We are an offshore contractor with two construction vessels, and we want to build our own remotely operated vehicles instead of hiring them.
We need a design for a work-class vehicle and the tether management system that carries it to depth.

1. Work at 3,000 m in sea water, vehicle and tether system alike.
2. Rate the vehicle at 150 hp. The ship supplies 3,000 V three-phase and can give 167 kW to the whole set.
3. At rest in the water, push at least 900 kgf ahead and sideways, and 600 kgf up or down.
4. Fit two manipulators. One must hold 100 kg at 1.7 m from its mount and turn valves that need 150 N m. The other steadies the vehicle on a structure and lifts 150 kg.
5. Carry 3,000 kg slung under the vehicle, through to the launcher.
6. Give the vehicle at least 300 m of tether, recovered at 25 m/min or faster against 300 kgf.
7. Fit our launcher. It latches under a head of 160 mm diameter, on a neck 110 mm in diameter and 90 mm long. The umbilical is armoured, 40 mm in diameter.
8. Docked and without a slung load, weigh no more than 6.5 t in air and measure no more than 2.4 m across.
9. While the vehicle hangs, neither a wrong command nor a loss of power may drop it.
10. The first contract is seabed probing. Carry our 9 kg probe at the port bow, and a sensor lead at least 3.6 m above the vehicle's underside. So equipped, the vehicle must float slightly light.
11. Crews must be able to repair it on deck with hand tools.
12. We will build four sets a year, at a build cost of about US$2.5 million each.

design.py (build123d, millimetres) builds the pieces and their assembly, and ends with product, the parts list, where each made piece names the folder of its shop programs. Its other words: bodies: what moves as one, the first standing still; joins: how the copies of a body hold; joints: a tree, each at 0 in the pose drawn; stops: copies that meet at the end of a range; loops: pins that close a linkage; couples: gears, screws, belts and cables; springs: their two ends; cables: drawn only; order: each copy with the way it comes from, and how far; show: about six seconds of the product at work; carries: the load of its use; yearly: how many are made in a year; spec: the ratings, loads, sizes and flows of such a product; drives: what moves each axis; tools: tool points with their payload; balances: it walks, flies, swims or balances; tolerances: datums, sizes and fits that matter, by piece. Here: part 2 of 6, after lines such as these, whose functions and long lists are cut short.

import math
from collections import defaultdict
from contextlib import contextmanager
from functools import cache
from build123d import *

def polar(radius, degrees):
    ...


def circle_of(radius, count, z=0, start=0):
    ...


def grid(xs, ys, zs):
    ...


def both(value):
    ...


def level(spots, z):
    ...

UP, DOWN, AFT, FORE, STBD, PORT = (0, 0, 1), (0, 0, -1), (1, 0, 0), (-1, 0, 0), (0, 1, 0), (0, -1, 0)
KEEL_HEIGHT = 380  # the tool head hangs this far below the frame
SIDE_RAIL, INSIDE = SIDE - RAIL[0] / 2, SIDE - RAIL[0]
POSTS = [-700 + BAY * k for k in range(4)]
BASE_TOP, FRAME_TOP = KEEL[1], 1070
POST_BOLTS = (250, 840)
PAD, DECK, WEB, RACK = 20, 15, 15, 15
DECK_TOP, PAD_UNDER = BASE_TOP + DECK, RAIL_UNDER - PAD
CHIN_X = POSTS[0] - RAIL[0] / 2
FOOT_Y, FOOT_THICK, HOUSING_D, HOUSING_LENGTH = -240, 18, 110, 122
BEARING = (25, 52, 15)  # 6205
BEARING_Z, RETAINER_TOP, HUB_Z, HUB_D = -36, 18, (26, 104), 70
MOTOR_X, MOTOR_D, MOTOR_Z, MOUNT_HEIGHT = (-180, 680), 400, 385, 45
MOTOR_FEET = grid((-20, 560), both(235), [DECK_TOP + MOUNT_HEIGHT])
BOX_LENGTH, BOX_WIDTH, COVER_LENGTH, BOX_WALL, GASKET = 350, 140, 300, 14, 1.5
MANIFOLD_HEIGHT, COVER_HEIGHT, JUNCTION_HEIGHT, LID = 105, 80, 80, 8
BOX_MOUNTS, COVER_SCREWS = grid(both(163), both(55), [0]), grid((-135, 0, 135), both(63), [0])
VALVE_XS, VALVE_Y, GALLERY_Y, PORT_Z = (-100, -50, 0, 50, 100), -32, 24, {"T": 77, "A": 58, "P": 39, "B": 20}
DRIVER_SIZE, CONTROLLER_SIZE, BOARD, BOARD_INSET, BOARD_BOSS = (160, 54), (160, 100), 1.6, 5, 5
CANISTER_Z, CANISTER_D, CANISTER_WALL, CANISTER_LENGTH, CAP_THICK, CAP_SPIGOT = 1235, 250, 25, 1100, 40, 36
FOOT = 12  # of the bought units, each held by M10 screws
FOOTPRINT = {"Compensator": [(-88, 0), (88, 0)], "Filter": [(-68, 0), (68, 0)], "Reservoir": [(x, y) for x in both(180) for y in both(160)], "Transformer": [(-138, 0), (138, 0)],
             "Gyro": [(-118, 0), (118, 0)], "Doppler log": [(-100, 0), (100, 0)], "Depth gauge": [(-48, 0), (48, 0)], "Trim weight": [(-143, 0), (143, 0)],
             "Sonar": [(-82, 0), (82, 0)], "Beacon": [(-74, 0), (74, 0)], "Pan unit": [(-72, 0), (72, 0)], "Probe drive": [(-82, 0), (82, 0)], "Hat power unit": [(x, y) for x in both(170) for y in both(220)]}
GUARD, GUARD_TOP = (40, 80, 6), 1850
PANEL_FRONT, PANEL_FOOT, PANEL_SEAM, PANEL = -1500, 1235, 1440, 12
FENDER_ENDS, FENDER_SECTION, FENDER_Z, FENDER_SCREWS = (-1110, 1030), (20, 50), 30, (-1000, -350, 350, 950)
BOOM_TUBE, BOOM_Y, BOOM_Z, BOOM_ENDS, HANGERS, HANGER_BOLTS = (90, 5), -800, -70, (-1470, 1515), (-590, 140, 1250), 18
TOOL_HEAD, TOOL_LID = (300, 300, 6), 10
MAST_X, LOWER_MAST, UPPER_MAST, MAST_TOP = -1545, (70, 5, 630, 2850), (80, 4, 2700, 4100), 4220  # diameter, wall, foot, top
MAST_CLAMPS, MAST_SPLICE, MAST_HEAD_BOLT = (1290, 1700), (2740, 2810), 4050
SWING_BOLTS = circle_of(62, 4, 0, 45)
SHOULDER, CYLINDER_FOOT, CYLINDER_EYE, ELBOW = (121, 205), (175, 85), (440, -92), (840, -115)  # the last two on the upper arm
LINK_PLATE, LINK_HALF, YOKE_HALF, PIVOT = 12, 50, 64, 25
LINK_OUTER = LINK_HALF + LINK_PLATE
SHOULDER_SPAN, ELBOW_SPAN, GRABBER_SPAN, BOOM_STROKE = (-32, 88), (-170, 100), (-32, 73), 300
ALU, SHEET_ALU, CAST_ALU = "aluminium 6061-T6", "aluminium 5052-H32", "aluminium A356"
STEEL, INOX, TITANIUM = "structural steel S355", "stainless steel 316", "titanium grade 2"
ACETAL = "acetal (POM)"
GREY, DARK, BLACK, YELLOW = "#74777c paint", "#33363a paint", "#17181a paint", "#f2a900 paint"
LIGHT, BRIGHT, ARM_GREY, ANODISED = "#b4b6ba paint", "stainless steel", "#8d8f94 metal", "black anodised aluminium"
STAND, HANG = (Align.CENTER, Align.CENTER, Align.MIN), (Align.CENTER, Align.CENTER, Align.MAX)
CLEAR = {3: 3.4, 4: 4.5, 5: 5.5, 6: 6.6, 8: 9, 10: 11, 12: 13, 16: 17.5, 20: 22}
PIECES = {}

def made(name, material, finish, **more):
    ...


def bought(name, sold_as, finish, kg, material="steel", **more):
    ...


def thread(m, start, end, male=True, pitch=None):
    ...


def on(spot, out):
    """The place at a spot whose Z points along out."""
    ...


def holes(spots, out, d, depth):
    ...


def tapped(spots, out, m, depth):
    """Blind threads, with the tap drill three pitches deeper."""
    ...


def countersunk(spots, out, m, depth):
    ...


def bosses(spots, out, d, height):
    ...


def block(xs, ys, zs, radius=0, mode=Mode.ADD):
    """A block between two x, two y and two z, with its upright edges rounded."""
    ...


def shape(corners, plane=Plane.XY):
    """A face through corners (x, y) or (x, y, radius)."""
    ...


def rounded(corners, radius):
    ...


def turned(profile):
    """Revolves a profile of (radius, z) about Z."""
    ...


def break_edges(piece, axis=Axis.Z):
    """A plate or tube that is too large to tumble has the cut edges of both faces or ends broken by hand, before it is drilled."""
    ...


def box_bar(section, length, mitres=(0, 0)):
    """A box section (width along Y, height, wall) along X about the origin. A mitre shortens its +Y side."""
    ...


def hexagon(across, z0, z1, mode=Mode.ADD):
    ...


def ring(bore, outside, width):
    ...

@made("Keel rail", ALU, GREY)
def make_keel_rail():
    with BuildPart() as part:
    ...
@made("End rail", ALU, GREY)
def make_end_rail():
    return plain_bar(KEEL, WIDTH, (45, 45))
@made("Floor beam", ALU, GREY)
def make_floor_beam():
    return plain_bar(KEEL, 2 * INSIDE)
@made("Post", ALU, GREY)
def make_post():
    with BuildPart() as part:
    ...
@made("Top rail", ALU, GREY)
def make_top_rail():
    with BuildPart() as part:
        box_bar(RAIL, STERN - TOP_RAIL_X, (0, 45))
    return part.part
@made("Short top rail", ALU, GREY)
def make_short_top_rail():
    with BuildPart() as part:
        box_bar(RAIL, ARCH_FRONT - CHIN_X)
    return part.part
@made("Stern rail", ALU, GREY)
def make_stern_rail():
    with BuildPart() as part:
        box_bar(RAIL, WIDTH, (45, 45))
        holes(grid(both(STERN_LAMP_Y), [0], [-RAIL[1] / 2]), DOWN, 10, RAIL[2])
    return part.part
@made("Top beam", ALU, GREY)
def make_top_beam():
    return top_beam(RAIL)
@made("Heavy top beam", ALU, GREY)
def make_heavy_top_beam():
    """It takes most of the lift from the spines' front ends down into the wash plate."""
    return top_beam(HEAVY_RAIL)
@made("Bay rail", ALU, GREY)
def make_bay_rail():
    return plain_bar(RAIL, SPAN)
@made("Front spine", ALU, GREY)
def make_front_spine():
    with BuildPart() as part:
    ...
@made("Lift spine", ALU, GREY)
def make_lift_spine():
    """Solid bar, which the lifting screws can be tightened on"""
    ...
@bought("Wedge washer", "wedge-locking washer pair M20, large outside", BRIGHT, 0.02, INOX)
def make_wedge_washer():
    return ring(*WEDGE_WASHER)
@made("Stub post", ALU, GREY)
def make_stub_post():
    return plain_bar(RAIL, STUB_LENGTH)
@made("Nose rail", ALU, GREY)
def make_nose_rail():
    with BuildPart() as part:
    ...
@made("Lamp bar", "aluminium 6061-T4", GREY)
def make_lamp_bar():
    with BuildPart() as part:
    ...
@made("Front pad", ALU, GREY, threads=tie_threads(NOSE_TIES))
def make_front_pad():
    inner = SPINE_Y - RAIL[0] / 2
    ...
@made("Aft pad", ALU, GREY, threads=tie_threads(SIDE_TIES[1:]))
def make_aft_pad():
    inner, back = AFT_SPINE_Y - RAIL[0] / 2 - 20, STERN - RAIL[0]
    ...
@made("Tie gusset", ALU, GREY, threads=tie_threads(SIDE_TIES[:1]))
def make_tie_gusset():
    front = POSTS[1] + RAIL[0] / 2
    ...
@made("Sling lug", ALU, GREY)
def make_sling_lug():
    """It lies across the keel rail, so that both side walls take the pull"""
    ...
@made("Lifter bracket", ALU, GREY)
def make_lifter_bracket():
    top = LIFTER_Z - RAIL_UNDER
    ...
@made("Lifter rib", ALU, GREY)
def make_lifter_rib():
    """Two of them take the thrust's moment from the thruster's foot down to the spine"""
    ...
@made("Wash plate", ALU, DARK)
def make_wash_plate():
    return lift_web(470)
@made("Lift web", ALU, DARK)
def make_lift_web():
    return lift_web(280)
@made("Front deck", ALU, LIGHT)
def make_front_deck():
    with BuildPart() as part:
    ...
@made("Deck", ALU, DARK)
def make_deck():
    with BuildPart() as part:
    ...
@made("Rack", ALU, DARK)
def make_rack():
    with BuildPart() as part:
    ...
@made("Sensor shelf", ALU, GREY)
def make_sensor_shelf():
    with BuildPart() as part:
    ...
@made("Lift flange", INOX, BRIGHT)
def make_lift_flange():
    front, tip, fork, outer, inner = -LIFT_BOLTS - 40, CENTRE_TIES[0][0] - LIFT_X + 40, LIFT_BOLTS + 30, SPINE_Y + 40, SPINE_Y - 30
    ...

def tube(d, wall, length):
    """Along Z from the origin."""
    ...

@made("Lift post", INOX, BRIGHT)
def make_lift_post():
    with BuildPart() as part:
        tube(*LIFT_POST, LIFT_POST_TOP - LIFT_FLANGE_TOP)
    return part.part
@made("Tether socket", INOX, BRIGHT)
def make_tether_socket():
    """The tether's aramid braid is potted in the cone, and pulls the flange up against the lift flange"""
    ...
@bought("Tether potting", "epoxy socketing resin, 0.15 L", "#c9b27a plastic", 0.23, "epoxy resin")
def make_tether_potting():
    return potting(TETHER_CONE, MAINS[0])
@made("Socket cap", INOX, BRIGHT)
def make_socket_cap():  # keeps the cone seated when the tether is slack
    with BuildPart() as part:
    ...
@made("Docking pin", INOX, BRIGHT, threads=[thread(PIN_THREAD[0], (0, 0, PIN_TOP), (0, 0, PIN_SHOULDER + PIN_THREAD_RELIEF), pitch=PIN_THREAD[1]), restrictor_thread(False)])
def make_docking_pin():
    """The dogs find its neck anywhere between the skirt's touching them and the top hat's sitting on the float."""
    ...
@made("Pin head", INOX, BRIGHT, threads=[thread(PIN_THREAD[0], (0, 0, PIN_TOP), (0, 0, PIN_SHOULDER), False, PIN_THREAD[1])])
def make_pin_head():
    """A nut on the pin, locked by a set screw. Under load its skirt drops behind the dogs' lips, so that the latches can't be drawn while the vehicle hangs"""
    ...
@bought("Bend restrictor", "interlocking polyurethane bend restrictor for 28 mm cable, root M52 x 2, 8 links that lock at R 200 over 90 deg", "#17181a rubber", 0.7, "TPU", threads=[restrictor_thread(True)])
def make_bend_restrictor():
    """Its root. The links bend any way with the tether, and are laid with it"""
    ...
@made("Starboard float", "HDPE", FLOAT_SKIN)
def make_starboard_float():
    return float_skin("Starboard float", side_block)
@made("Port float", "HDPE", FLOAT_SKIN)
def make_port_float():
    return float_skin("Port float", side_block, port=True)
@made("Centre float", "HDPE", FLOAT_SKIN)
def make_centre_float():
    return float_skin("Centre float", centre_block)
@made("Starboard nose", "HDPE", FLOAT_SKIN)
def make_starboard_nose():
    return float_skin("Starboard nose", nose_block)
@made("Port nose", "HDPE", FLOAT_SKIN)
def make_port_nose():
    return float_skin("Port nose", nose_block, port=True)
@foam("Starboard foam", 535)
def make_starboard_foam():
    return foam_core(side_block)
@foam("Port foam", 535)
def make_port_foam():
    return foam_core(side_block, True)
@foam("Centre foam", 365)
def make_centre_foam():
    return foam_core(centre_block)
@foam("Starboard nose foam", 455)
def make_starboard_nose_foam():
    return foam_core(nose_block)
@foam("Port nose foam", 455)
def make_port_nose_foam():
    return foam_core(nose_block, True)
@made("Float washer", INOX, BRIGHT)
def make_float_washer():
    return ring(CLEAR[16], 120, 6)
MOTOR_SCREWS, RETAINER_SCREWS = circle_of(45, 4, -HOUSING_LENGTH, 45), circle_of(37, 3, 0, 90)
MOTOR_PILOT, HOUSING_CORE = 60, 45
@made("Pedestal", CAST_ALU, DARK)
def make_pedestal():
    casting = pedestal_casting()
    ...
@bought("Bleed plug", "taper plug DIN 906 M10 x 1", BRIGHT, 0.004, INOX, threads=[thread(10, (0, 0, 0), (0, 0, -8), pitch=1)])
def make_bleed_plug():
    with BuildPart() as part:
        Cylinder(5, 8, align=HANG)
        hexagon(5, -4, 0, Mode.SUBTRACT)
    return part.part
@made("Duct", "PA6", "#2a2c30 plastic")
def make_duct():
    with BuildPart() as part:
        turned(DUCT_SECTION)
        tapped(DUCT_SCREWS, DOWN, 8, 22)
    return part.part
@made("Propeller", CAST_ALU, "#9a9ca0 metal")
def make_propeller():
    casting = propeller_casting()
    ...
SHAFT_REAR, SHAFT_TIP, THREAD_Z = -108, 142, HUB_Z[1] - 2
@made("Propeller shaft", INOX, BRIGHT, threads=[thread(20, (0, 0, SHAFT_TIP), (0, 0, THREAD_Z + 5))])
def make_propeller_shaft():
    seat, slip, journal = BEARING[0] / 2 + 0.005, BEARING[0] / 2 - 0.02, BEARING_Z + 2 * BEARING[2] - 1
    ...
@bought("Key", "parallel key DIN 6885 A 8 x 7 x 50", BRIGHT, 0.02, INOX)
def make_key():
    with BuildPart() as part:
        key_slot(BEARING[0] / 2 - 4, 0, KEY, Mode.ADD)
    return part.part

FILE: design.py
SEAL_Z, SLEEVE_RECESS = BEARING_Z + 2 * BEARING[2], 2


@made("Seal sleeve", INOX, BRIGHT)
def make_seal_sleeve():
    with BuildPart() as part:
        turned([(12.5, SEAL_Z), (15.7, SEAL_Z), (16, SEAL_Z + 0.3), (16, HUB_Z[0] - 2), (15.3, HUB_Z[0]), (12.5, HUB_Z[0])])
        holes([(0, 0, SEAL_Z)], DOWN, 27.4, SLEEVE_RECESS)  # O-ring 25 x 1.5
    return part.part


@made("Seal retainer", ALU, ANODISED)
def make_seal_retainer():
    spigot = BEARING[1] / 2 - 0.03
    with BuildPart() as part:
        turned([(24, SEAL_Z), (spigot - 0.5, SEAL_Z), (spigot, SEAL_Z + 1), (spigot, 0), (46, 0), (46, RETAINER_TOP - 2), (44, RETAINER_TOP), (17.5, RETAINER_TOP), (17.5, 14), (23.5, 14), (23.5, SEAL_Z + 1)])
        holes(level(RETAINER_SCREWS, RETAINER_TOP), UP, CLEAR[6], RETAINER_TOP)
    return part.part


@bought("Sea seal", "PTFE lip seal 32 x 47 x 7", "black rubber", 0.015, "rubber FKM")
def make_sea_seal():
    return ring(32, 47, 7)


@bought("Oil seal", "nitrile lip seal 32 x 47 x 7", "black rubber", 0.015, "rubber NBR")
def make_oil_seal():
    return ring(32, 47, 7)


PIECES.update({"Bearing outer": {"bought": "BEARING 6205"}, "Bearing inner": {"bought": "BEARING 6205"}, "Propeller washer": {"bought": "ISO7089 M20", "material": INOX}})


@cache
def make_bearing_outer():
    return ring(33.8, *BEARING[1:])


@cache
def make_bearing_inner():
    return ring(BEARING[0], 33.6, BEARING[2])


@cache
def make_propeller_washer():
    return ring(21, 37, 3)


CAP_LENGTH, CAP_HOLLOW = 58, 23


@made("Nose cap", ACETAL, "#c9cacc plastic", threads=[thread(20, (0, 0, CAP_HOLLOW), (0, 0, CAP_HOLLOW + 18), male=False)])
def make_nose_cap():
    with BuildPart() as part:
        turned([(0, 0), (HUB_D / 2, 0), (HUB_D / 2, 8), (30, 32), (19, 52), (10, CAP_LENGTH + 6), (0, CAP_LENGTH + 6)])
        holes([(0, 0, 0)], DOWN, 40, CAP_HOLLOW)
        tapped([(0, 0, CAP_HOLLOW)], DOWN, 20, 18)
    return part.part


THRUSTER_MOTOR = "bent-axis hydraulic motor 45 cm3/rev, 300 bar"
MOTOR_KNEE, MOTOR_BEND, MOTOR_TAIL, MOTOR_PORTS = -215, 40, 120, grid(both(24), [0], [18])
MOTOR_DRAIN = (54, 0, -207)
MOTOR_TAIL_PLACE = Pos(0, 0, MOTOR_KNEE) * Rot(-MOTOR_BEND, 0, 0) * Pos(0, 0, -MOTOR_TAIL) * Rot(180, 0, 0)


@bought("Thruster motor", THRUSTER_MOTOR, DARK, 11, "cast iron")
def make_thruster_motor():
    face, mitre = -HOUSING_LENGTH, 46 * math.tan(math.radians(MOTOR_BEND / 2))
    tail = [tuple((MOTOR_TAIL_PLACE * Pos(0, y, 0)).position)[1:] for y in both(46)]
    with BuildPart() as part:
        turned([(11, face + 8), (MOTOR_PILOT / 2 - 0.03, face + 8), (MOTOR_PILOT / 2 - 0.03, face), (HOUSING_D / 2, face), (HOUSING_D / 2, face - 16), (35, face - 16), (35, -195), (0, -195), (0, face - 40), (11, face - 40)])
        extrude(shape([(-46, -190), (46, -190), (46, MOTOR_KNEE - mitre, 60), (*tail[0], 8), (*tail[1], 8), (-46, MOTOR_KNEE + mitre)], Plane.YZ), 46, both=True)
        with Locations(MOTOR_TAIL_PLACE), Locations(level(MOTOR_PORTS, 0)):
            Cylinder(17, MOTOR_PORTS[0][2], align=STAND)  # G3/4
        bosses([MOTOR_DRAIN], FORE, 22, 10)  # G1/4
        holes(MOTOR_SCREWS, UP, CLEAR[8], 16)
    return part.part


@bought("Thruster motor shaft", THRUSTER_MOTOR, "steel", 0.2)
def make_thruster_motor_shaft():
    with BuildPart() as part:
        bosses([(0, 0, -HOUSING_LENGTH - 39.9)], UP, 21.9, 52)
        hexagon(19, SHAFT_REAR - 2, SHAFT_REAR + 24)
    return part.part


# ---------------------------------------------------------------- power unit
MOTOR_MIDDLE = sum(MOTOR_X) / 2
PUMP_SCREWS, MAIN_PUMP, TOOL_PUMP = grid([0], both(115), [0]), (105, 340), (80, 240)  # half width and length
OUTLET_BLOCK = 45
PUMP_RELIEF_X, PUMP_RELIEF_PORT, PUMP_RELIEF_NOSE = 185, (33, 2, 18), (28, 42)  # from the flange; its thread; its nose's diameter and depth


@bought("Main motor", "oil-filled induction motor 150 kW, 3000 V 36 A, 1770 rpm, two shaft ends, with temperature and water sensors", DARK, 430, "aluminium")
def make_main_motor():
    half, sole = (MOTOR_X[1] - MOTOR_X[0]) / 2, DECK_TOP + MOUNT_HEIGHT - MOTOR_Z
    with BuildPart() as part:
        bosses([(-half, 0, 0)], AFT, MOTOR_D - 24, 2 * half)
        chamfer(part.edges().filter_by(GeomType.CIRCLE), 45)
        for end in (-1, 1):
            bosses([(end * (half - 76), 0, 0)], (end, 0, 0), MOTOR_D, 26)
        for x in sorted({x - MOTOR_MIDDLE for x, _, _ in MOTOR_FEET}):
            block((x - 40, x + 40), both(270), (sole, sole + 25), 10)
            block((x - 20, x + 20), both(150), (sole + 10, -90))
        block(both(90), both(70), (150, 270), 15)
        holes([(x - MOTOR_MIDDLE, y, sole + 25) for x, y, _ in MOTOR_FEET], UP, CLEAR[12], 25)
        for end in (-1, 1):
            holes([(end * half, y, 0) for _, y, _ in PUMP_SCREWS], (end, 0, 0), 16, 30)
            holes([(end * half, 0, 0)], (end, 0, 0), 125, 12)
    return part.part


@bought("Motor mount", "rubber mount 80 x 45, M16 stud and M12 thread", "black rubber", 0.7, threads=[thread(16, (0, 0, 0), (0, 0, -14))])
def make_motor_mount():
    with BuildPart() as part:
        turned([(0, -14), (8, -14), (8, 0), (40, 0), (40, 4), (34, 12), (34, MOUNT_HEIGHT - 12), (40, MOUNT_HEIGHT - 4), (40, MOUNT_HEIGHT), (0, MOUNT_HEIGHT)])
        holes([(0, 0, MOUNT_HEIGHT)], UP, 12, 20)
    return part.part


def relief_seat(size, depth=0):
    """In a pump's outlet block."""
    return PUMP_RELIEF_X, 0, size + OUTLET_BLOCK - depth


def relief_thread(size):
    m, pitch, length = PUMP_RELIEF_PORT
    return [thread(m, relief_seat(size), relief_seat(size, length), False, pitch)]


def pump(size, length):
    """Along X from its flange."""
    with BuildPart() as part:
        extrude(shape(rounded([(-150, 0), (0, -95), (150, 0), (0, 95)], 22), Plane.YZ), 22)
        bosses([(0, 0, 0)], FORE, 124.9, 10)
        extrude(shape(rounded([(-size, -size), (size, -size), (size, size), (-size, size)], 35), Plane.YZ.offset(95)), length - 95)
        bosses([(0, 0, 0)], AFT, 150, 95)
        block((110, length - 30), both(40), (size - 5, size + OUTLET_BLOCK), 8)
        holes(PUMP_SCREWS, FORE, CLEAR[16], 22)
        for d, depth in (PUMP_RELIEF_PORT[::2], PUMP_RELIEF_NOSE):
            holes([relief_seat(size)], UP, d, depth)
    return part.part


@bought("Main pump", "variable axial-piston pump 140 cm3/rev, 227 L/min, 220 bar, with power limiter set to 70 kW", "#23262b paint", 73, "cast iron", threads=relief_thread(MAIN_PUMP[0]))
def make_main_pump():
    return pump(*MAIN_PUMP)


@bought("Tool pump", "variable axial-piston pump 45 cm3/rev, 75 L/min at 205 bar", "#23262b paint", 25, "cast iron", threads=relief_thread(TOOL_PUMP[0]))
def make_tool_pump():
    return pump(*TOOL_PUMP)


def foot(name, width=50):
    spots = level(FOOTPRINT[name], FOOT)
    reach = max(x for x, _, _ in spots) + 14
    block(both(reach), both(width / 2), (0, FOOT), 10)
    holes(spots, UP, CLEAR[10], FOOT)


def upright_unit(name, profile):
    with BuildPart() as part:
        turned([(0, 0), *profile, (0, profile[-1][1])])
        foot(name)
    return part.part


@bought("Compensator", "spring compensator 2.7 L, 0.35 to 1 bar", "#2b2d31 plastic", 7, "acetal")
def make_compensator():
    return upright_unit("Compensator", [(70, 0), (70, 150), (78, 150), (78, 180), (70, 180), (70, 300), (55, 320), (15, 320), (15, 340)])


@bought("Filter", "pressure filter 10 micron, 250 bar, stainless bowl", BRIGHT, 9, INOX)
def make_filter():
    return upright_unit("Filter", [(56, 0), (56, 80), (45, 80), (45, 280), (30, 300), (14, 300), (14, 315)])


@bought("Reservoir", "compensated hydraulic reservoir 25 L with level sensor, filled", "#3a3d42 plastic", 55, "aluminium")
def make_reservoir():
    with BuildPart() as part:
        revolve(shape([(-280, 160), (-280, 260), (-250, 300), (-30, 300), (-30, 310), (30, 310), (30, 300), (250, 300), (280, 260), (280, 160)], Plane.XZ), Axis((0, 0, 160), AFT))
        for x in both(180):
            block((x - 25, x + 25), both(175), (0, FOOT), 10)
            block((x - 12, x + 12), both(100), (0, 90))
        holes(level(FOOTPRINT["Reservoir"], FOOT), UP, CLEAR[10], FOOT)
    return part.part


@bought("Transformer", "oil-filled instrument transformer 3000 V to 230 V 6.5 kVA, with fuses and a rectified 24 V 20 A winding", "#5a5d63 paint", 60)
def make_transformer():
    with BuildPart() as part:
        block(both(120), both(85), (0, 230), 15)
        block(both(128), both(93), (205, 220), 15)
        foot("Transformer", 120)
    return part.part


@bought("Gyro", "ring laser gyro 24 V 20 W in a 3500 m housing", ARM_GREY, 22, "titanium")
def make_gyro():
    return upright_unit("Gyro", [(100, 0), (100, 210), (106, 210), (106, 240), (16, 240), (16, 265)])


@bought("Doppler log", "Doppler velocity log 24 V 10 W, 3500 m", "#2a3f7a paint", 12, "aluminium")
def make_doppler_log():
    with BuildPart() as part:
        turned([(0, -100), (50, -100), (80, -80), (80, 130), (16, 130), (16, 155), (0, 155)])
        foot("Doppler log", 80)
    return part.part


@bought("Depth gauge", "quartz depth sensor 24 V 1 W", BRIGHT, 2, INOX)
def make_depth_gauge():
    return upright_unit("Depth gauge", [(32, 0), (32, 190), (12, 190), (12, 215)])


@bought("Trim weight", "lead ballast block 25 kg", "#55585e metal", 25, "lead")
def make_trim_weight():
    with BuildPart() as part:
        block(both(125), both(50), (0, 86), 12)
        foot("Trim weight", 60)
    return part.part


@bought("Anode", "zinc disc anode 100 x 25", "zinc", 1.2, "zinc")
def make_anode():
    with BuildPart() as part:
        turned([(6.5, 0), (50, 0), (44, 25), (6.5, 25)])
    return part.part


@bought("Sonar", "scanning sonar 24 V 15 W, 3500 m", "#e4e5e8 plastic", 8, "aluminium")
def make_sonar():
    return upright_unit("Sonar", [(65, 0), (65, 370), (55, 385), (32, 385), (32, 470), (20, 490)])


@bought("Beacon", "acoustic beacon with strobe and own battery, 3500 m", "#24272c plastic", 9, "aluminium")
def make_beacon():
    return upright_unit("Beacon", [(58, 0), (58, 390), (63, 390), (63, 405), (58, 405), (58, 450), (40, 480), (22, 480), (22, 515)])


@bought("Lamp", "LED floodlight 24 V 60 W, 3500 m, on an M10 stud", ANODISED, 1.5, "aluminium", threads=[thread(10, (0, 0, 0), (0, 0, 10))])
def make_lamp():
    with BuildPart() as part:
        revolve(shape([(-40, -70), (-34, -32), (-40, -32), (-40, -24), (-5, -24), (10, -34), (60, -34), (70, -58), (85, -58), (85, -70)], Plane.XZ), Axis((0, 0, -70), AFT))
        turned([(0, 10), (5, 10), (5, 0), (16, 0), (16, -40), (0, -40)])
    return part.part


PAN_TILT = "pan-and-tilt servo 24 V 40 W with two worm gear motors, encoders and colour camera, 3500 m"
TILT_DROP, CAMERA_DROP = 180, 92


@bought("Pan unit", PAN_TILT, ANODISED, 4, "aluminium")
def make_pan_unit():
    with BuildPart() as part:
        turned([(0, 0), (55, 0), (55, 110), (20.05, 110), (20.05, 40), (0, 40)])
        foot("Pan unit")
    return part.part


@bought("Tilt head", PAN_TILT, ANODISED, 3, "aluminium")
def make_tilt_head():
    with BuildPart() as part:
        turned([(0, 40.1), (20, 40.1), (20, 110.2), (32, 110.2), (32, TILT_DROP), (0, TILT_DROP)])
        bosses([(0, -50, TILT_DROP)], STBD, 88, 100)
        holes([(0, 50, TILT_DROP)], STBD, 24.1, 100)
    return part.part


@bought("Camera", PAN_TILT, BRIGHT, 3.5, "titanium")
def make_camera():
    with BuildPart() as part:
        revolve(shape([(-100, 0), (-94, 34), (-100, 34), (-100, 44), (-60, 44), (-60, 40), (80, 40), (90, 14), (105, 14), (105, 0)], Plane.XY.offset(CAMERA_DROP)), Axis((0, 0, CAMERA_DROP), AFT))
        bosses([(0, -55, 0)], STBD, 24, 110)
        for y in (-50.2, 58.2):
            extrude(shape([(-24, -24, 20), (24, -24, 20), (24, CAMERA_DROP + 10), (-24, CAMERA_DROP + 10)], Plane.XZ.offset(-y)), 8, dir=PORT)
        block(both(24), both(55), (CAMERA_DROP - 10, CAMERA_DROP + 10))
    return part.part


# ---------------------------------------------------------------- valve pack: five cartridges in a manifold, under an oil-filled cover
def board_holes(size, centre=(0, 0), z=0):
    return [(centre[0] + x, centre[1] + y, z) for x in both(size[0] / 2 - BOARD_INSET) for y in both(size[1] / 2 - BOARD_INSET)]


DRIVER_AT = (0, 24)
GALLERIES = [(BOX_LENGTH / 2, GALLERY_Y, PORT_Z[line]) for line in "PT"]
WORK_PORTS = {f"{line}{k}": (x, -BOX_WIDTH / 2, PORT_Z[line]) for k, x in enumerate(VALVE_XS, 1) for line in "AB"}
CROSS_WAYS = grid(VALVE_XS, [BOX_WIDTH / 2], [PORT_Z[line] for line in "PT"])
# Fine threads with a flat sealing face, ISO 9974: diameter, pitch, length
TRUNK_PORT, WORK_PORT, CROSS_PORT = (27, 2, 18), (22, 1.5, 15), (14, 1.5, 13)
GALLERY_D, WORK_WAY_D, CROSS_WAY_D, WAY_SHORT = 25, 12, 12.5, 7  # the ways end so far short of a cavity's axis
CAVITY, CAVITY_LEAD = [(25, 35), (23, 54), (21, 73), (19, 98)], 30  # diameter and depth of each step, which holds T, A, P and B; the lead-in's angle


def cavity_profile():
    """(radius, z) down from the manifold's top, with a lead-in for each of the cartridge's seals."""
    profile, slope = [(0, 0), (CAVITY[0][0] / 2, 0)], math.tan(math.radians(CAVITY_LEAD))
    for (d, depth), (smaller, _) in zip(CAVITY, CAVITY[1:]):
        profile += [(d / 2, -depth), (smaller / 2, -depth - (d - smaller) / 2 / slope)]
    return profile + [(CAVITY[-1][0] / 2, -CAVITY[-1][1]), (0, -CAVITY[-1][1])]


def oil_port(spots, out, port):
    """The thread, with the tap drill two pitches deeper, and its point."""
    m, pitch, length = port
    holes(spots, out, m, length)
    holes(spots, out, m - pitch, length + 2 * pitch)
    with Locations(*[on(Vector(spot) - Vector(out) * (length + 2 * pitch), out) for spot in spots]):
        Cone(0, (m - pitch) / 2, 0.3 * (m - pitch), align=HANG, mode=Mode.SUBTRACT)


@made("Manifold", ALU, "#4a3f6b anodised aluminium")
def make_manifold():
    """The galleries pass behind the cavities; a plugged cross way joins each to each valve."""
    top, front = MANIFOLD_HEIGHT, BOX_WIDTH / 2
    with BuildPart() as cavity:
        turned(cavity_profile())
    with BuildPart() as part:
        block(both(BOX_LENGTH / 2), both(front), (0, top), 6)
        bosses(board_holes(DRIVER_SIZE, DRIVER_AT, top), UP, 7, BOARD_BOSS)
        tapped(board_holes(DRIVER_SIZE, DRIVER_AT, top + BOARD_BOSS), UP, 3, 10)
        with Locations(grid(VALVE_XS, [VALVE_Y], [top])):
            add(cavity.part, mode=Mode.SUBTRACT)
        oil_port(grid(VALVE_XS, [VALVE_Y], [top]), UP, TRUNK_PORT)
        holes(GALLERIES, AFT, GALLERY_D, BOX_LENGTH)
        oil_port(GALLERIES, AFT, TRUNK_PORT)
        oil_port([(-x, y, z) for x, y, z in GALLERIES], FORE, TRUNK_PORT)
        holes(CROSS_WAYS, STBD, CROSS_WAY_D, front - VALVE_Y - WAY_SHORT)
        oil_port(CROSS_WAYS, STBD, CROSS_PORT)
        holes(WORK_PORTS.values(), PORT, WORK_WAY_D, front + VALVE_Y - WAY_SHORT)
        oil_port(WORK_PORTS.values(), PORT, WORK_PORT)
        holes(level(BOX_MOUNTS, top), UP, CLEAR[10], top)
        tapped(level(COVER_SCREWS, top), UP, 6, 12)
    return part.part


def port_thread(port):
    m, pitch, length = port
    return [thread(m, (0, 0, 0), (0, 0, 2 - length), pitch=pitch)]


@bought("Pump relief", "pilot-operated relief cartridge M33 x 2 with seals, 300 L/min, set 20 bar over its pump", BRIGHT, 0.5, INOX, threads=port_thread(PUMP_RELIEF_PORT))
def make_pump_relief():
    """It spills the whole flow to the reservoir until the pump has swung back."""
    (m, _, length), (nose, depth) = PUMP_RELIEF_PORT, PUMP_RELIEF_NOSE
    with BuildPart() as part:
        turned([(0, 1 - depth), (nose / 2 - 0.03, 1 - depth), (nose / 2 - 0.03, 2 - length), (m / 2, 2 - length), (m / 2, 0), (12, 0), (12, 50), (0, 50)])
        hexagon(m + 5, 0, 16)
    return part.part


@bought("Valve", "proportional 4/3 cartridge valve M27 x 2 with seals, 50 L/min, 250 bar, coils 24 V 0.4 A", "blackened steel", 0.75, threads=port_thread(TRUNK_PORT))
def make_valve():
    """Its nose has a waist at each port, and a sealing land between two ports."""
    m, _, length = TRUNK_PORT
    nose, waist = [(0, 0), (m / 2, 0), (m / 2, 2 - length)], 7
    with BuildPart() as part:
        for k, ((d, _), z) in enumerate(zip(CAVITY[1:], PORT_Z.values())):
            land = z - MANIFOLD_HEIGHT - 9
            nose += [(waist, nose[-1][1]), (waist, land), (d / 2 - 0.03, land), (d / 2 - 0.03, land - 4)]
        turned([*nose, (waist, nose[-1][1]), (waist, 8 - CAVITY[-1][1]), (0, 8 - CAVITY[-1][1])])
        hexagon(32, 0, 8)
        turned([(0, 8), (20, 8), (20, 58), (8, 58), (8, 64), (0, 64)])
    return part.part


def plug(port):
    m, _, length = port
    with BuildPart() as part:
        turned([(0, 2 - length), (m / 2, 2 - length), (m / 2, 0), (m / 2 + 2.5, 0), (m / 2 + 2.5, 4), (0, 4)])
        hexagon({27: 12, 22: 10, 14: 6}[m], -4, 4, Mode.SUBTRACT)
    return part.part


@bought("Plug", "sealing plug M27 x 2, ISO 9974", BRIGHT, 0.09, INOX, threads=port_thread(TRUNK_PORT))
def make_plug():
    return plug(TRUNK_PORT)


@bought("Port plug", "sealing plug M22 x 1.5, ISO 9974", BRIGHT, 0.05, INOX, threads=port_thread(WORK_PORT))
def make_port_plug():
    return plug(WORK_PORT)


@bought("Cross plug", "sealing plug M14 x 1.5, ISO 9974", BRIGHT, 0.02, INOX, threads=port_thread(CROSS_PORT))
def make_cross_plug():
    return plug(CROSS_PORT)


ADAPTOR_LENGTH = 24


def adaptor(port, bore):
    m, _, length = port
    with BuildPart() as part:
        hexagon(m + 5, 0, 10)
        turned([(0, 2 - length), (m / 2, 2 - length), (m / 2, ADAPTOR_LENGTH), (0, ADAPTOR_LENGTH)])
        holes([(0, 0, ADAPTOR_LENGTH)], UP, bore, ADAPTOR_LENGTH + length)
    return part.part


@bought("Trunk adaptor", "hose adaptor M27 x 2, ISO 9974", BRIGHT, 0.12, INOX, threads=port_thread(TRUNK_PORT))
def make_trunk_adaptor():
    return adaptor(TRUNK_PORT, 19)


@bought("Port adaptor", "hose adaptor M22 x 1.5, ISO 9974", BRIGHT, 0.08, INOX, threads=port_thread(WORK_PORT))
def make_port_adaptor():
    return adaptor(WORK_PORT, 14)


LOCK_LENGTH = 54


@bought("Dog lock", "stainless lock valve M22 x 1.5, made to order: shut by a spring, opened by sea pressure from 30 m, with free return and a hand screw that holds it shut, 250 bar, 3500 m", BRIGHT, 0.35, INOX, threads=port_thread(WORK_PORT))
def make_dog_lock():
    """In the latches' opening line, so that no command can open them among the waves."""
    m, _, length = WORK_PORT
    with BuildPart() as part:
        hexagon(m + 5, 0, 10)
        turned([(0, 2 - length), (m / 2, 2 - length), (m / 2, 10), (17, 10), (17, LOCK_LENGTH - 10), (m / 2, LOCK_LENGTH - 10), (m / 2, LOCK_LENGTH), (0, LOCK_LENGTH)])
    return part.part


NIPPLE_LENGTH = 20


def nipple(m):
    with BuildPart() as part:
        hexagon(m + 4, 0, 6)
        turned([(0, -10), (m / 2, -10), (m / 2, 6), (3.5, 6), (3.5, NIPPLE_LENGTH), (0, NIPPLE_LENGTH)])
        holes([(0, 0, NIPPLE_LENGTH)], UP, 4, NIPPLE_LENGTH + 10)
    return part.part


@bought("Box nipple", "hose nipple M8 with bonded seal and clip, for 6 mm bore", BRIGHT, 0.012, INOX, threads=[thread(8, (0, 0, 0), (0, 0, -10))])
def make_box_nipple():
    return nipple(8)


@bought("Thruster nipple", "hose nipple M10 x 1 with bonded seal and clip, for 6 mm bore", BRIGHT, 0.016, INOX, threads=[thread(10, (0, 0, 0), (0, 0, -10), pitch=1)])
def make_thruster_nipple():
    return nipple(10)


def connector(m, d, length):
    with BuildPart() as part:
        turned([(0, -BOX_WALL), (m / 2, -BOX_WALL), (m / 2, 0), (d / 2 - 4, 0), (d / 2 - 4, 14), (d / 2, 14), (d / 2, length - 8), (d / 2 - 4, length), (0, length)])
        hexagon(d - 2, 0, 10)
    return part.part


CONNECTOR_LENGTH, PENETRATOR_LENGTH = 45, 70


@bought("Connector", "keyed wet-mate bulkhead connector with plug, M20, 12 poles 20 A", "#b8322a plastic", 0.2, "brass", threads=[thread(20, (0, 0, 0), (0, 0, -BOX_WALL))])
def make_connector():
    return connector(20, 32, CONNECTOR_LENGTH)


@bought("Fibre connector", "keyed wet-mate optical bulkhead connector with plug, M20, 4 single-mode fibres", "#1d4f9c plastic", 0.2, "titanium", threads=[thread(20, (0, 0, 0), (0, 0, -BOX_WALL))])
def make_fibre_connector():
    return connector(20, 32, CONNECTOR_LENGTH)


@bought("Penetrator", "keyed power and fibre connector with plug, M24, 3.3 kV 50 A", BRIGHT, 0.7, INOX, threads=[thread(24, (0, 0, 0), (0, 0, -BOX_WALL))])
def make_penetrator():
    return connector(24, 48, PENETRATOR_LENGTH)


def box_room(zs):
    block(both(COVER_LENGTH / 2 - BOX_WALL), both(BOX_WIDTH / 2 - BOX_WALL), zs, 14, Mode.SUBTRACT)


COVER_PORT, COVER_ROOF = (COVER_LENGTH / 2, 22, 38), 12
COVER_BLEEDS = grid([-127], both(47), [COVER_HEIGHT])  # M10 x 1; in each pack, one lies in the highest corner


@made("Valve cover", ALU, "#4a3f6b anodised aluminium")
def make_valve_cover():
    with BuildPart() as part:
        block(both(COVER_LENGTH / 2), both(BOX_WIDTH / 2), (0, COVER_HEIGHT), 8)
        box_room((0, COVER_HEIGHT - COVER_ROOF))
        holes(level(COVER_SCREWS, COVER_HEIGHT), UP, CLEAR[6], COVER_HEIGHT)
        holes([COVER_PORT], AFT, 20, BOX_WALL)
        holes([(-COVER_PORT[0], *COVER_PORT[1:])], FORE, 8, BOX_WALL)  # from the compensator
        holes(COVER_BLEEDS, UP, 10, COVER_ROOF)
    return part.part


def box_plate(thick, open_middle):
    with BuildPart() as part:
        block(both(COVER_LENGTH / 2), both(BOX_WIDTH / 2), (0, thick), 8)
        if open_middle:
            box_room((0, thick))
        else:
            break_edges(part)
        holes(level(COVER_SCREWS, thick), UP, CLEAR[6], thick)
    return part.part


@made("Gasket", "rubber NBR", "black rubber")
def make_gasket():
    return box_plate(GASKET, True)


def bare_board(size):
    with BuildPart() as part:
        block(both(size[0] / 2), both(size[1] / 2), (0, BOARD))
        holes(board_holes(size, z=BOARD), UP, 3.2, BOARD)
    return part.part


@made("Valve driver", "FR4", "green plastic")
def make_valve_driver():
    return bare_board(DRIVER_SIZE)


@made("Controller", "FR4", "green plastic")
def make_controller():
    return bare_board(CONTROLLER_SIZE)


JUNCTION_FLOOR = 16
POWER_PORTS, SIGNAL_PORT = grid((*both(105), *both(35)), [-BOX_WIDTH / 2], [44]), (BOX_LENGTH / 2, -18, 44)  # the signals keep away from the 3000 V ports
TERMINAL_SCREWS, OIL_PORT = grid(both(105), [22], [JUNCTION_FLOOR]), (0, BOX_WIDTH / 2, 50)
BOX_BLEED = (60, BOX_WIDTH / 2, JUNCTION_FLOOR + 6)  # M10 x 1; at the top, whether the box stands on its side or hangs by its floor


@made("Junction box", ALU, ANODISED)
def make_junction_box():
    with BuildPart() as part:
        block(both(BOX_LENGTH / 2), both(BOX_WIDTH / 2), (0, JUNCTION_HEIGHT), 6)
        box_room((JUNCTION_FLOOR, JUNCTION_HEIGHT))
        holes(level(BOX_MOUNTS, JUNCTION_HEIGHT), UP, CLEAR[10], JUNCTION_HEIGHT)
        tapped(level(COVER_SCREWS, JUNCTION_HEIGHT), UP, 6, 14)
        tapped(TERMINAL_SCREWS, UP, 5, 9)
        holes(POWER_PORTS, PORT, 24, BOX_WALL)
        holes([SIGNAL_PORT], AFT, 20, BOX_WALL + 4)
        holes([SIGNAL_PORT], AFT, 17.5, (BOX_LENGTH - COVER_LENGTH) / 2 + BOX_WALL)
        holes([OIL_PORT], STBD, 8, BOX_WALL)
        holes([BOX_BLEED], STBD, 10, BOX_WALL)
    return part.part


@made("Junction lid", ALU, ANODISED)
def make_junction_lid():
    return box_plate(LID, False)


@bought("Terminal block", "terminal block 3.3 kV 50 A, 8 ways, with two fused branches, earth stud and fibre splice tray", "#d8d4c4 plastic", 0.6, "polyamide")
def make_terminal_block():
    with BuildPart() as part:
        block(both(115), both(22), (0, 8))
        block(both(92), both(22), (8, 30))
        for k in range(9):
            block((22.5 * k - 92, 22.5 * k - 88), both(22), (30, 42))
        holes([(x, 0, 8) for x, _, _ in TERMINAL_SCREWS], UP, CLEAR[5], 8)
    return part.part


# ---------------------------------------------------------------- control canister: at one atmosphere, across the aft arch
CANISTER_BORE = CANISTER_D - 2 * CANISTER_WALL
CAP_SCREWS, CAP_PORTS = circle_of((CANISTER_D - CANISTER_WALL) / 2, 6, 0, 30), grid((-78, -26, 26, 78), [10], [CAP_THICK]) + grid((-52, 0, 52), [55], [CAP_THICK])
GROOVE_ZS, GROOVE_WIDTH, GROOVE_DEPTH = (-11, -24), 6.5, 4  # for two O-rings 192 x 5
END_RING, RING_LEAD = 60, (4, 20)  # the lead-in's length and angle
TRAY_THICK, TRAY_WIDTH, TRAY_LENGTH, TRAY_Y = 4, 170, 560, -45
TRAY_SCREWS = grid(both(25), [-20], [-CAP_SPIGOT])
SUPPLY_X, MULTIPLEXER_X, CONTROLLER_X = 160, 325, 470

SUPPLY_SCREWS, MULTIPLEXER_SCREWS = grid([0], both(68), [3]), grid([0], both(58), [3])


@made("Canister", TITANIUM, ARM_GREY)
def make_canister():
    with BuildPart() as part:
        tube(CANISTER_D, CANISTER_WALL, CANISTER_LENGTH - 2 * END_RING)
    return part.part


# The tube is too long for the lathe, so its seal bores are in rings that are welded on
@made("End ring", TITANIUM, ARM_GREY)
def make_end_ring():
    bore, (length, angle) = CANISTER_BORE / 2, RING_LEAD
    with BuildPart() as part:
        turned([(bore, -END_RING), (CANISTER_D / 2, -END_RING), (CANISTER_D / 2, 0), (bore + length * math.tan(math.radians(angle)), 0), (bore, -length)])
        tapped(CAP_SCREWS, UP, 8, 18)
    return part.part


def canister_cap():
    outer, spigot, floor = CANISTER_D / 2, CANISTER_BORE / 2 - 0.06, CANISTER_BORE / 2 - GROOVE_DEPTH
    grooves = [(radius, z + side * GROOVE_WIDTH / 2) for z in GROOVE_ZS[::-1] for radius, side in ((spigot, -1), (floor, -1), (floor, 1), (spigot, 1))]
    turned([(0, -CAP_SPIGOT), (spigot - 1.5, -CAP_SPIGOT), (spigot, 4 - CAP_SPIGOT), *grooves, (spigot, 0), (outer, 0), (outer, CAP_THICK - 2), (outer - 2, CAP_THICK), (0, CAP_THICK)])
    holes(level(CAP_SCREWS, CAP_THICK), UP, CLEAR[8], CAP_THICK)


@made("Blind cap", TITANIUM, ARM_GREY)
def make_blind_cap():
    with BuildPart() as part:
        canister_cap()
    return part.part


@made("Connector cap", TITANIUM, ARM_GREY)
def make_connector_cap():
    with BuildPart() as part:
        canister_cap()
        holes(CAP_PORTS, UP, 20, 18)
        holes(CAP_PORTS, UP, 17.5, CAP_THICK + CAP_SPIGOT)
        tapped(TRAY_SCREWS, DOWN, 8, 14)
    return part.part


TRAY_LIP = 42


@made("Tray", SHEET_ALU, "aluminium")
def make_tray():
    t = TRAY_THICK
    with BuildPart() as part:
        extrude(shape([(0, 0, 2.5 * t), (TRAY_LENGTH, 0), (TRAY_LENGTH, t), (t, t, 1.5 * t), (t, TRAY_LIP), (0, TRAY_LIP)], Plane.XZ), TRAY_WIDTH / 2, both=True)
        holes([(t, across, up - TRAY_Y) for across, up, _ in TRAY_SCREWS], AFT, CLEAR[8], t)
        holes([(SUPPLY_X, y, t) for _, y, _ in SUPPLY_SCREWS] + [(MULTIPLEXER_X, y, t) for _, y, _ in MULTIPLEXER_SCREWS], UP, 4, t)
        holes(board_holes(CONTROLLER_SIZE, (CONTROLLER_X, 0), t), UP, 3, t)
    return part.part


def module(length, height, screws):
    with BuildPart() as part:
        reach = screws[1][1]
        block(both(length / 2), both(reach - 8), (0, height), 3)
        block(both(length / 2), both(reach + 7), (0, 3), 3)
        holes(screws, UP, CLEAR[4], 3)
    return part.part


@bought("Power supply", "power supply 230 V to 24 V 60 A with five fused outputs and insulation monitor", "aluminium", 3, "aluminium")
def make_power_supply():
    return module(200, 65, SUPPLY_SCREWS)


@bought("Multiplexer", "fibre multiplexer 24 V 12 W: 2 video, 1 Ethernet and 8 serial channels", "black plastic", 0.6, "aluminium")
def make_multiplexer():
    return module(100, 35, MULTIPLEXER_SCREWS)


@bought("Spacer", "board spacer 3.2 x 6 x 5", "white plastic", 0.0001, "nylon")
def make_spacer():
    return ring(3.2, 6, BOARD_BOSS)


SADDLE_SCREW, SADDLE_EAR = 165, 40


@made("Saddle", ALU, GREY)
def make_saddle():
    with BuildPart() as part:
        extrude(shape([(-150, FRAME_TOP - CANISTER_Z), (150, FRAME_TOP - CANISTER_Z), (182, -50, 20), (182, -1), (-182, -1), (-182, -50, 20)]), PAD)
        holes([(0, 0, PAD)], UP, CANISTER_D, PAD)
        break_edges(part)
        tapped(grid(both(SADDLE_SCREW), [-1], [PAD / 2]), STBD, 10, 22)
    return part.part


@made("Saddle cap", ALU, GREY)
def make_saddle_cap():
    with BuildPart() as part:
        bosses([(0, 0, 0)], UP, CANISTER_D + 50, PAD)
        block(both(182), (0, SADDLE_EAR), (0, PAD))
        block(both(200), (-200, 1), (0, PAD), mode=Mode.SUBTRACT)
        holes([(0, 0, PAD)], UP, CANISTER_D, PAD)
        break_edges(part)
        holes(grid(both(SADDLE_SCREW), [SADDLE_EAR], [PAD / 2]), STBD, CLEAR[10], SADDLE_EAR)
    return part.part


# ---------------------------------------------------------------- job equipment: guards, panel, mast, boom and tool head
GUARD_LENGTH, PANEL_TOP = GUARD_TOP - BASE_TOP, GUARD_TOP - GUARD[1]
STILE_X = PANEL_FRONT + GUARD[1] / 2
PANEL_EDGES = (PANEL_FRONT + 15, POSTS[0] - 10)
STILE_SCREWS, GUARD_SCREWS, GUARD_SCREW_X = (1340, 1400, 1490, 1650), (1130, 1390, 1490, 1720), POSTS[0] - 25


def guard_post(panel_screws):
    middle = (GUARD_TOP + BASE_TOP) / 2
    with BuildPart() as part:
        box_bar(GUARD, GUARD_LENGTH)
        break_edges(part, Axis.X)
        holes([(z - middle, GUARD[0] / 2, 0) for z in POST_BOLTS], STBD, CLEAR[12], GUARD[0])
        if panel_screws:
            holes([(z - middle, -GUARD[0] / 2, POSTS[0] - GUARD_SCREW_X) for z in panel_screws], PORT, 8, GUARD[2])
    return part.part


@made("Panel post", ALU, GREY)
def make_panel_post():
    return guard_post(GUARD_SCREWS)


@made("Stern guard", ALU, GREY)
def make_stern_guard():
    return guard_post(())


@made("Panel rail", ALU, GREY)
def make_panel_rail():
    with BuildPart() as part:
        box_bar(GUARD, CHIN_X - PANEL_FRONT)
    return part.part


@made("Panel stile", ALU, GREY)
def make_panel_stile():
    middle = (PANEL_TOP + PANEL_FOOT) / 2
    with BuildPart() as part:
        box_bar(GUARD, PANEL_TOP - PANEL_FOOT)
        holes([(z - middle, -GUARD[0] / 2, 0) for z in STILE_SCREWS], PORT, 8, GUARD[2])
        holes([(z - middle, 0, GUARD[1] / 2) for z in MAST_CLAMPS], UP, CLEAR[12], GUARD[1])
    return part.part


PANEL_SCREWS = [(STILE_X, z) for z in STILE_SCREWS] + [(GUARD_SCREW_X, z) for z in GUARD_SCREWS]


def panel(corners, above):
    with BuildPart() as part:
        extrude(shape(corners), PANEL)
        countersunk([(x, z, PANEL) for x, z in PANEL_SCREWS if (z > PANEL_SEAM) == above], UP, 8, PANEL)
    return part.part


@made("Upper panel", "PP", "#d9ab7c plastic")
def make_upper_panel():
    front, back = PANEL_EDGES
    return panel(rounded([(front, PANEL_SEAM + 4), (back, PANEL_SEAM + 4), (back, PANEL_TOP), (front, PANEL_TOP)], 6), True)


@made("Lower panel", "PP", "#d9ab7c plastic")
def make_lower_panel():
    front, back = PANEL_EDGES
    return panel(rounded([(front, PANEL_FOOT), (-1240, PANEL_FOOT, 500), (-860, FRAME_TOP, 200), (back, FRAME_TOP), (back, PANEL_SEAM - 4), (front, PANEL_SEAM - 4)], 6), False)


@made("Lower mast", ALU, "#9b9da3 paint")
def make_lower_mast():
    d, wall, low, high = LOWER_MAST
    with BuildPart() as part:
        tube(d, wall, high - low)
        break_edges(part)
        holes([(d / 2, 0, z - low) for z in MAST_CLAMPS + MAST_SPLICE], AFT, CLEAR[12], d)
    return part.part


@made("Upper mast", ALU, "#4b4a55 paint")
def make_upper_mast():
    d, wall, low, high = UPPER_MAST
    with BuildPart() as part:
        tube(d, wall, high - low)
        break_edges(part)
        holes([(d / 2, 0, z - low) for z in MAST_SPLICE], AFT, CLEAR[12], d)
        holes([(0, d / 2, MAST_HEAD_BOLT - low)], STBD, CLEAR[12], d)
    return part.part


MAST_LEAD, SADDLE_LENGTH = 95, 65


@made("Mast head", ACETAL, "black plastic")
def make_mast_head():
    top = MAST_TOP - UPPER_MAST[3]
    with BuildPart() as part:
        extrude(shape([(-34.5, -90, 5), (34.5, -90, 5), (34.5, 0), (48, 0), (48, -110, 8), (115, -110, 20), (115, top, 70), (-40, top, 70), (-40, 0), (-34.5, 0)]), 20)
        holes([(0, MAST_HEAD_BOLT - UPPER_MAST[3], 20)], UP, CLEAR[12], 20)
        holes([(MAST_LEAD - 12, -110, 10)], PORT, 12, 60)
    return part.part


@made("Mast saddle", "brass C360", "brass")
def make_mast_saddle():
    gap = PANEL_FRONT - MAST_X
    with BuildPart() as part:
        block((24, gap), both(30), both(SADDLE_LENGTH / 2))
        holes([(0, 0, SADDLE_LENGTH / 2)], UP, LOWER_MAST[0], SADDLE_LENGTH)
        holes([(gap, 0, 0)], AFT, CLEAR[12], gap)
    return part.part


@made("Fender", "HDPE", "#4a2418 plastic")
def make_fender():
    with BuildPart() as part:
        block(FENDER_ENDS, both(FENDER_SECTION[0] / 2), both(FENDER_SECTION[1] / 2))
        countersunk(grid(FENDER_SCREWS, [-FENDER_SECTION[0] / 2], [0]), PORT, 8, FENDER_SECTION[0])
    return part.part


@made("Low boom", ALU, "#6d6870 paint")
def make_low_boom():
    with BuildPart() as part:
        tube(*BOOM_TUBE, BOOM_ENDS[1] - BOOM_ENDS[0])
        break_edges(part)
    return part.part


@made("Boom hanger", ALU, GREY)
def make_boom_hanger():
    with BuildPart() as part:
        extrude(shape([(-INSIDE, 0), (-INSIDE, -40, 15), (BOOM_Y + 30, BOOM_Z - 68, 50), (BOOM_Y - 68, BOOM_Z - 68, 66), (BOOM_Y - 68, 0, 66)]), PAD)
        holes([(BOOM_Y, BOOM_Z, PAD)], UP, BOOM_TUBE[0], PAD)
        tapped([(y - SIDE_RAIL, 0, PAD / 2) for y in both(HANGER_BOLTS)], STBD, 10, 23)
    return part.part


TOOL_HEAD_X, TOOL_HEAD_LENGTH, PROBE_X = BOOM_ENDS[0] - TOOL_HEAD[0] / 2, KEEL_HEIGHT - 2 * TOOL_LID, -40


@made("Tool head", ALU, "#85858d paint")
def make_tool_head():
    with BuildPart() as part:
        box_bar(TOOL_HEAD, TOOL_HEAD_LENGTH)
    return part.part


@made("Tool head lid", ALU, "#85858d paint")
def make_tool_head_lid():
    with BuildPart() as part:
        block(both(TOOL_HEAD[0] / 2), both(TOOL_HEAD[1] / 2), (0, TOOL_LID))
        break_edges(part)
        holes([(PROBE_X, 0, TOOL_LID)], UP, 50, TOOL_LID)
        holes([(PROBE_X + x, y, TOOL_LID) for x, y in FOOTPRINT["Probe drive"]], UP, 10, TOOL_LID)
    return part.part


@bought("Probe drive", "seabed probe head with load cell, 24 V 5 W", "#d6d6de paint", 9, INOX)
def make_probe_drive():
    with BuildPart() as part:
        turned([(0, -340), (18, -310), (18, 0), (66, 0), (66, 70), (50, 85), (22, 85), (22, 110), (0, 110)])
        foot("Probe drive")
    return part.part


# ---------------------------------------------------------------- arm and grabber: the shared base
SWING_ACTUATOR = "hydraulic vane actuator 1200 N m at 207 bar, 240 deg, with bearings, seals and RS-485 resolver"
YOKE_SCREWS, YOKE_DOWELS = [(64, z) for z in (84, 110, 136)], [(64, z) for z in (58, 162)]
DOWEL_DEPTH = 20  # dowels in reamed holes carry the arm's moments, and the screws hold the plates on
DOWEL_SLOT = 1


def dowel_seats(pair, d):
    """For an actuator's two dowels: a hole, and a slot that points at it. The slot's flanks carry the torque, and its length takes the scatter of their distance."""
    hole, slot = pair
    holes(level([hole], LINK_PLATE), UP, d, LINK_PLATE)
    with BuildSketch() as plan, Locations(slot):
        SlotCenterToCenter(DOWEL_SLOT, d, rotation=math.degrees(math.atan2(slot[1] - hole[1], slot[0] - hole[0])))
    extrude(plan.sketch, LINK_PLATE, mode=Mode.SUBTRACT)


def sides(spots, y):
    """Spots (x, z) on the plane at y."""
    return [(x, y, z) for x, z in spots]


@bought("Swing shaft", SWING_ACTUATOR, ARM_GREY, 6, "titanium")
def make_swing_shaft():
    with BuildPart() as part:
        turned([(0, 0), (78, 0), (78, 26), (40, 26), (40, 205), (0, 205)])
        holes(SWING_BOLTS, DOWN, 12, 23)
    return part.part


@bought("Swing housing", SWING_ACTUATOR, ARM_GREY, 11, "titanium")
def make_swing_housing():
    with BuildPart() as part:
        turned([(52, 26.1), (80, 26.1), (80, 185), (55, 185), (55, 222, 8), (0, 222), (0, 205.1), (52, 205.1)])
        block((0, 80), both(YOKE_HALF), (40, 180))
        bosses([(0, 0, 26.1)], UP, 110, 179)
        holes([(0, 0, 205.1)], UP, 80.1, 200)
        for side in (-1, 1):
            holes(sides(YOKE_SCREWS, side * YOKE_HALF), (0, side, 0), 12, 22)
            holes(sides(YOKE_DOWELS, side * YOKE_HALF), (0, side, 0), 16, DOWEL_DEPTH + 2)
    return part.part


@made("Yoke", TITANIUM, ARM_GREY)
def make_yoke():
    with BuildPart() as part:
        extrude(shape([(49, 42, 4), (208, 42, 38), (208, 112, 25), (163, 150, 30), (163, 247, 41), (79, 247, 41), (79, 180, 6), (49, 180, 4)]), LINK_PLATE)
        holes(level(YOKE_SCREWS, LINK_PLATE), UP, CLEAR[12], LINK_PLATE)
        dowel_seats(YOKE_DOWELS, 16)
        holes(level([SHOULDER, CYLINDER_FOOT], LINK_PLATE), UP, PIVOT, LINK_PLATE)
    return part.part


PIN_PLAY, PIN_TAIL, PIN_RELIEF = 0.8, 26, 4  # the play takes the scatter of two stock plates
BUSH_FLANGE, EYE_PLAY = 1.5, 1  # each leaves 1 mm of end play, for the stock tube between the grabber's sides


def pivot_pin(grip):
    """The head bears at z = 0. The nut closes on the shank's shoulder, just clear of the far plate, so it can't pinch the fork."""
    shank, shoulder = PIVOT / 2 - 0.025, -grip - PIN_PLAY
    with BuildPart() as part:
        turned([(0, 8), (18.5, 8), (20, 6.5), (20, 0), (shank, 0), (shank, shoulder + 0.8), (shank - 0.8, shoulder), (6.5, shoulder), (6.5, shoulder - PIN_RELIEF), (8, shoulder - PIN_RELIEF),
                (8, shoulder - PIN_TAIL + 1.5), (6.5, shoulder - PIN_TAIL), (0, shoulder - PIN_TAIL)])
    return part.part


def pin_thread(grip):
    return [thread(16, (0, 0, -grip - PIN_PLAY - PIN_TAIL), (0, 0, -grip - PIN_PLAY - PIN_RELIEF))]


YOKE_GRIP = 2 * (YOKE_HALF + LINK_PLATE)


@made("Yoke pin", INOX, BRIGHT, threads=pin_thread(YOKE_GRIP))
def make_yoke_pin():
    return pivot_pin(YOKE_GRIP)


@made("Link pin", INOX, BRIGHT, threads=pin_thread(2 * LINK_OUTER))
def make_link_pin():
    return pivot_pin(2 * LINK_OUTER)


@bought("Pivot bush", "flanged composite bush 25 x 30 x 12, flange 40 x 1.5", "bronze", 0.03, "bronze")
def make_pivot_bush():
    with BuildPart() as part:
        turned([(12.52, -LINK_PLATE), (15, -LINK_PLATE), (15, 0), (20, 0), (20, BUSH_FLANGE), (12.52, BUSH_FLANGE)])
    return part.part


def eye_at(elevation):
    """The cylinder's upper eye with the link raised so far."""
    reach, angle = math.hypot(*CYLINDER_EYE), math.degrees(math.atan2(CYLINDER_EYE[1], CYLINDER_EYE[0])) + elevation
    return tuple(a + b for a, b in zip(SHOULDER, polar(reach, angle)))


CYLINDER_SPAN = [math.dist(eye_at(angle), CYLINDER_FOOT) for angle in SHOULDER_SPAN]
PISTON_BACK, PISTON = 286, 15
SHOULDER_CYLINDER = "hydraulic cylinder 50 x 28 x 230, 207 bar, with RS-485 position transducer and bushed eyes"


def eye(x, width, outside=40, bore=PIVOT + 0.05):
    bosses([(x, -width / 2, 0)], STBD, outside, width)
    holes([(x, width / 2, 0)], STBD, bore, width)


def along_x(profile):
    """Revolves a profile of (x, radius) about X."""
    revolve(shape(profile, Plane.XZ), Axis.X)


@bought("Shoulder barrel", SHOULDER_CYLINDER, ARM_GREY, 2.4, "titanium")
def make_shoulder_barrel():
    low, high = CYLINDER_SPAN[0] - PISTON_BACK - 0.1, CYLINDER_SPAN[1] - PISTON_BACK + PISTON + 0.1
    with BuildPart() as part:
        along_x([(5, 0), (5, 16), (26, 16), (32, 32), (305, 32), (305, 14.05), (high, 14.05), (high, 25), (low, 25), (low, 0)])
        eye(0, 2 * YOKE_HALF - 0.4)
    return part.part


@bought("Shoulder rod", SHOULDER_CYLINDER, "chrome", 2)
def make_shoulder_rod():
    with BuildPart() as part:
        along_x([(-PISTON_BACK, 0), (-PISTON_BACK, 24.95), (PISTON - PISTON_BACK, 24.95), (PISTON - PISTON_BACK, 14), (-5, 14), (-5, 0)])
        eye(0, 2 * LINK_HALF - EYE_PLAY)
    return part.part


# ---------------------------------------------------------------- arm: seven functions, starboard
RIB_SIZE, RIB_XS, RIB_Z = (100, 2 * LINK_HALF, 50), (150, 680), 12
RIB_SCREWS, SPINE_SCREWS, CHEEK_DOWELS = [(x, 0) for x in (-35, 0, 35)], (-18, 18), [(642, -12), (720, -16)]
VALVE_BLOCK, VALVE_BLOCK_SCREWS, POCKET = (320, 600), [(355, -10), (550, -10)], 6
LINK_ROOT = [(-42, 42, 41), (-42, -42, 41), (130, -50, 100), (405, -122, 30), (475, -122, 30)]
UPPER_ARM_POCKETS = [[(48, 30), (98, 30), (98, -36), (48, -33)], [(204, 30), (320, 30), (268, -72), (204, -56)],
                     [(336, 30), (452, 30), (386, -103), (283, -76)], [(468, 30), (618, 30), (618, -68), (488, -103), (478, -62), (432, -42)]]


def rib_screws(*xs):
    return [(x + dx, RIB_Z) for x in xs for dx, _ in RIB_SCREWS]


def upper_arm_side(outer):
    """outer: the height of the face that shows."""
    with BuildPart() as part:
        extrude(shape([*LINK_ROOT, (690, -62, 30), (740, -30, 10), (740, 42, 6)]), LINK_PLATE)
        for corners in UPPER_ARM_POCKETS:
            extrude(shape(rounded(corners, 8), Plane.XY.offset(outer)), POCKET, both=True, mode=Mode.SUBTRACT)
        break_edges(part)
        holes([(0, 0, LINK_PLATE)], UP, 30, LINK_PLATE)
        holes(level([CYLINDER_EYE], LINK_PLATE), UP, PIVOT, LINK_PLATE)
        holes(level(rib_screws(*RIB_XS), LINK_PLATE), UP, CLEAR[10], LINK_PLATE)
        holes(level(VALVE_BLOCK_SCREWS, LINK_PLATE), UP, CLEAR[8], LINK_PLATE)
        holes(level(CHEEK_DOWELS, LINK_PLATE), UP, 12, LINK_PLATE)
    return part.part


@made("Upper arm right", TITANIUM, ARM_GREY)
def make_upper_arm_right():
    return upper_arm_side(LINK_PLATE)


@made("Upper arm left", TITANIUM, ARM_GREY)
def make_upper_arm_left():
    return upper_arm_side(0)


@made("Arm rib", ALU, "grey anodised aluminium")
def make_arm_rib():
    with BuildPart() as part:
        block(*[both(size / 2) for size in RIB_SIZE], 5)
        block(both(9), both(14), both(RIB_SIZE[2] / 2), 8, Mode.SUBTRACT)
        for side in (-1, 1):
            tapped(sides(RIB_SCREWS, side * LINK_HALF), (0, side, 0), 10, 24)
        tapped(grid(SPINE_SCREWS, [0], [RIB_SIZE[2] / 2]), UP, 6, 14)
    return part.part


@bought("Arm valve block", "servo valve block, 7 stations, 19 L/min, 207 bar, with isolation valve and oil-filled wiring room", "blackened steel", 9, "aluminium")
def make_arm_valve_block():
    with BuildPart() as part:
        block(VALVE_BLOCK, both(LINK_HALF), (-38, 8))
        for k in range(7):
            block((324 + 39 * k, 359 + 39 * k), both(26), (8, 34), 4)
        for side in (-1, 1):
            holes(sides(VALVE_BLOCK_SCREWS, side * LINK_HALF), (0, side, 0), 8, 18)
    return part.part


COVER = 4
SPINE_COVER_SCREWS = [(x + dx, 0, COVER) for x in RIB_XS for dx in SPINE_SCREWS]


@made("Upper arm cover", TITANIUM, ARM_GREY)
def make_upper_arm_cover():
    with BuildPart() as part:
        block((90, 735), both(LINK_HALF - 0.5), (0, COVER), 5)
        block((215, 305), both(32), (0, COVER), 20, Mode.SUBTRACT)
        break_edges(part)
        holes(SPINE_COVER_SCREWS, UP, CLEAR[6], COVER)
    return part.part


ELBOW_FLANGE_R, WRIST_FLANGE_R = 32, 24
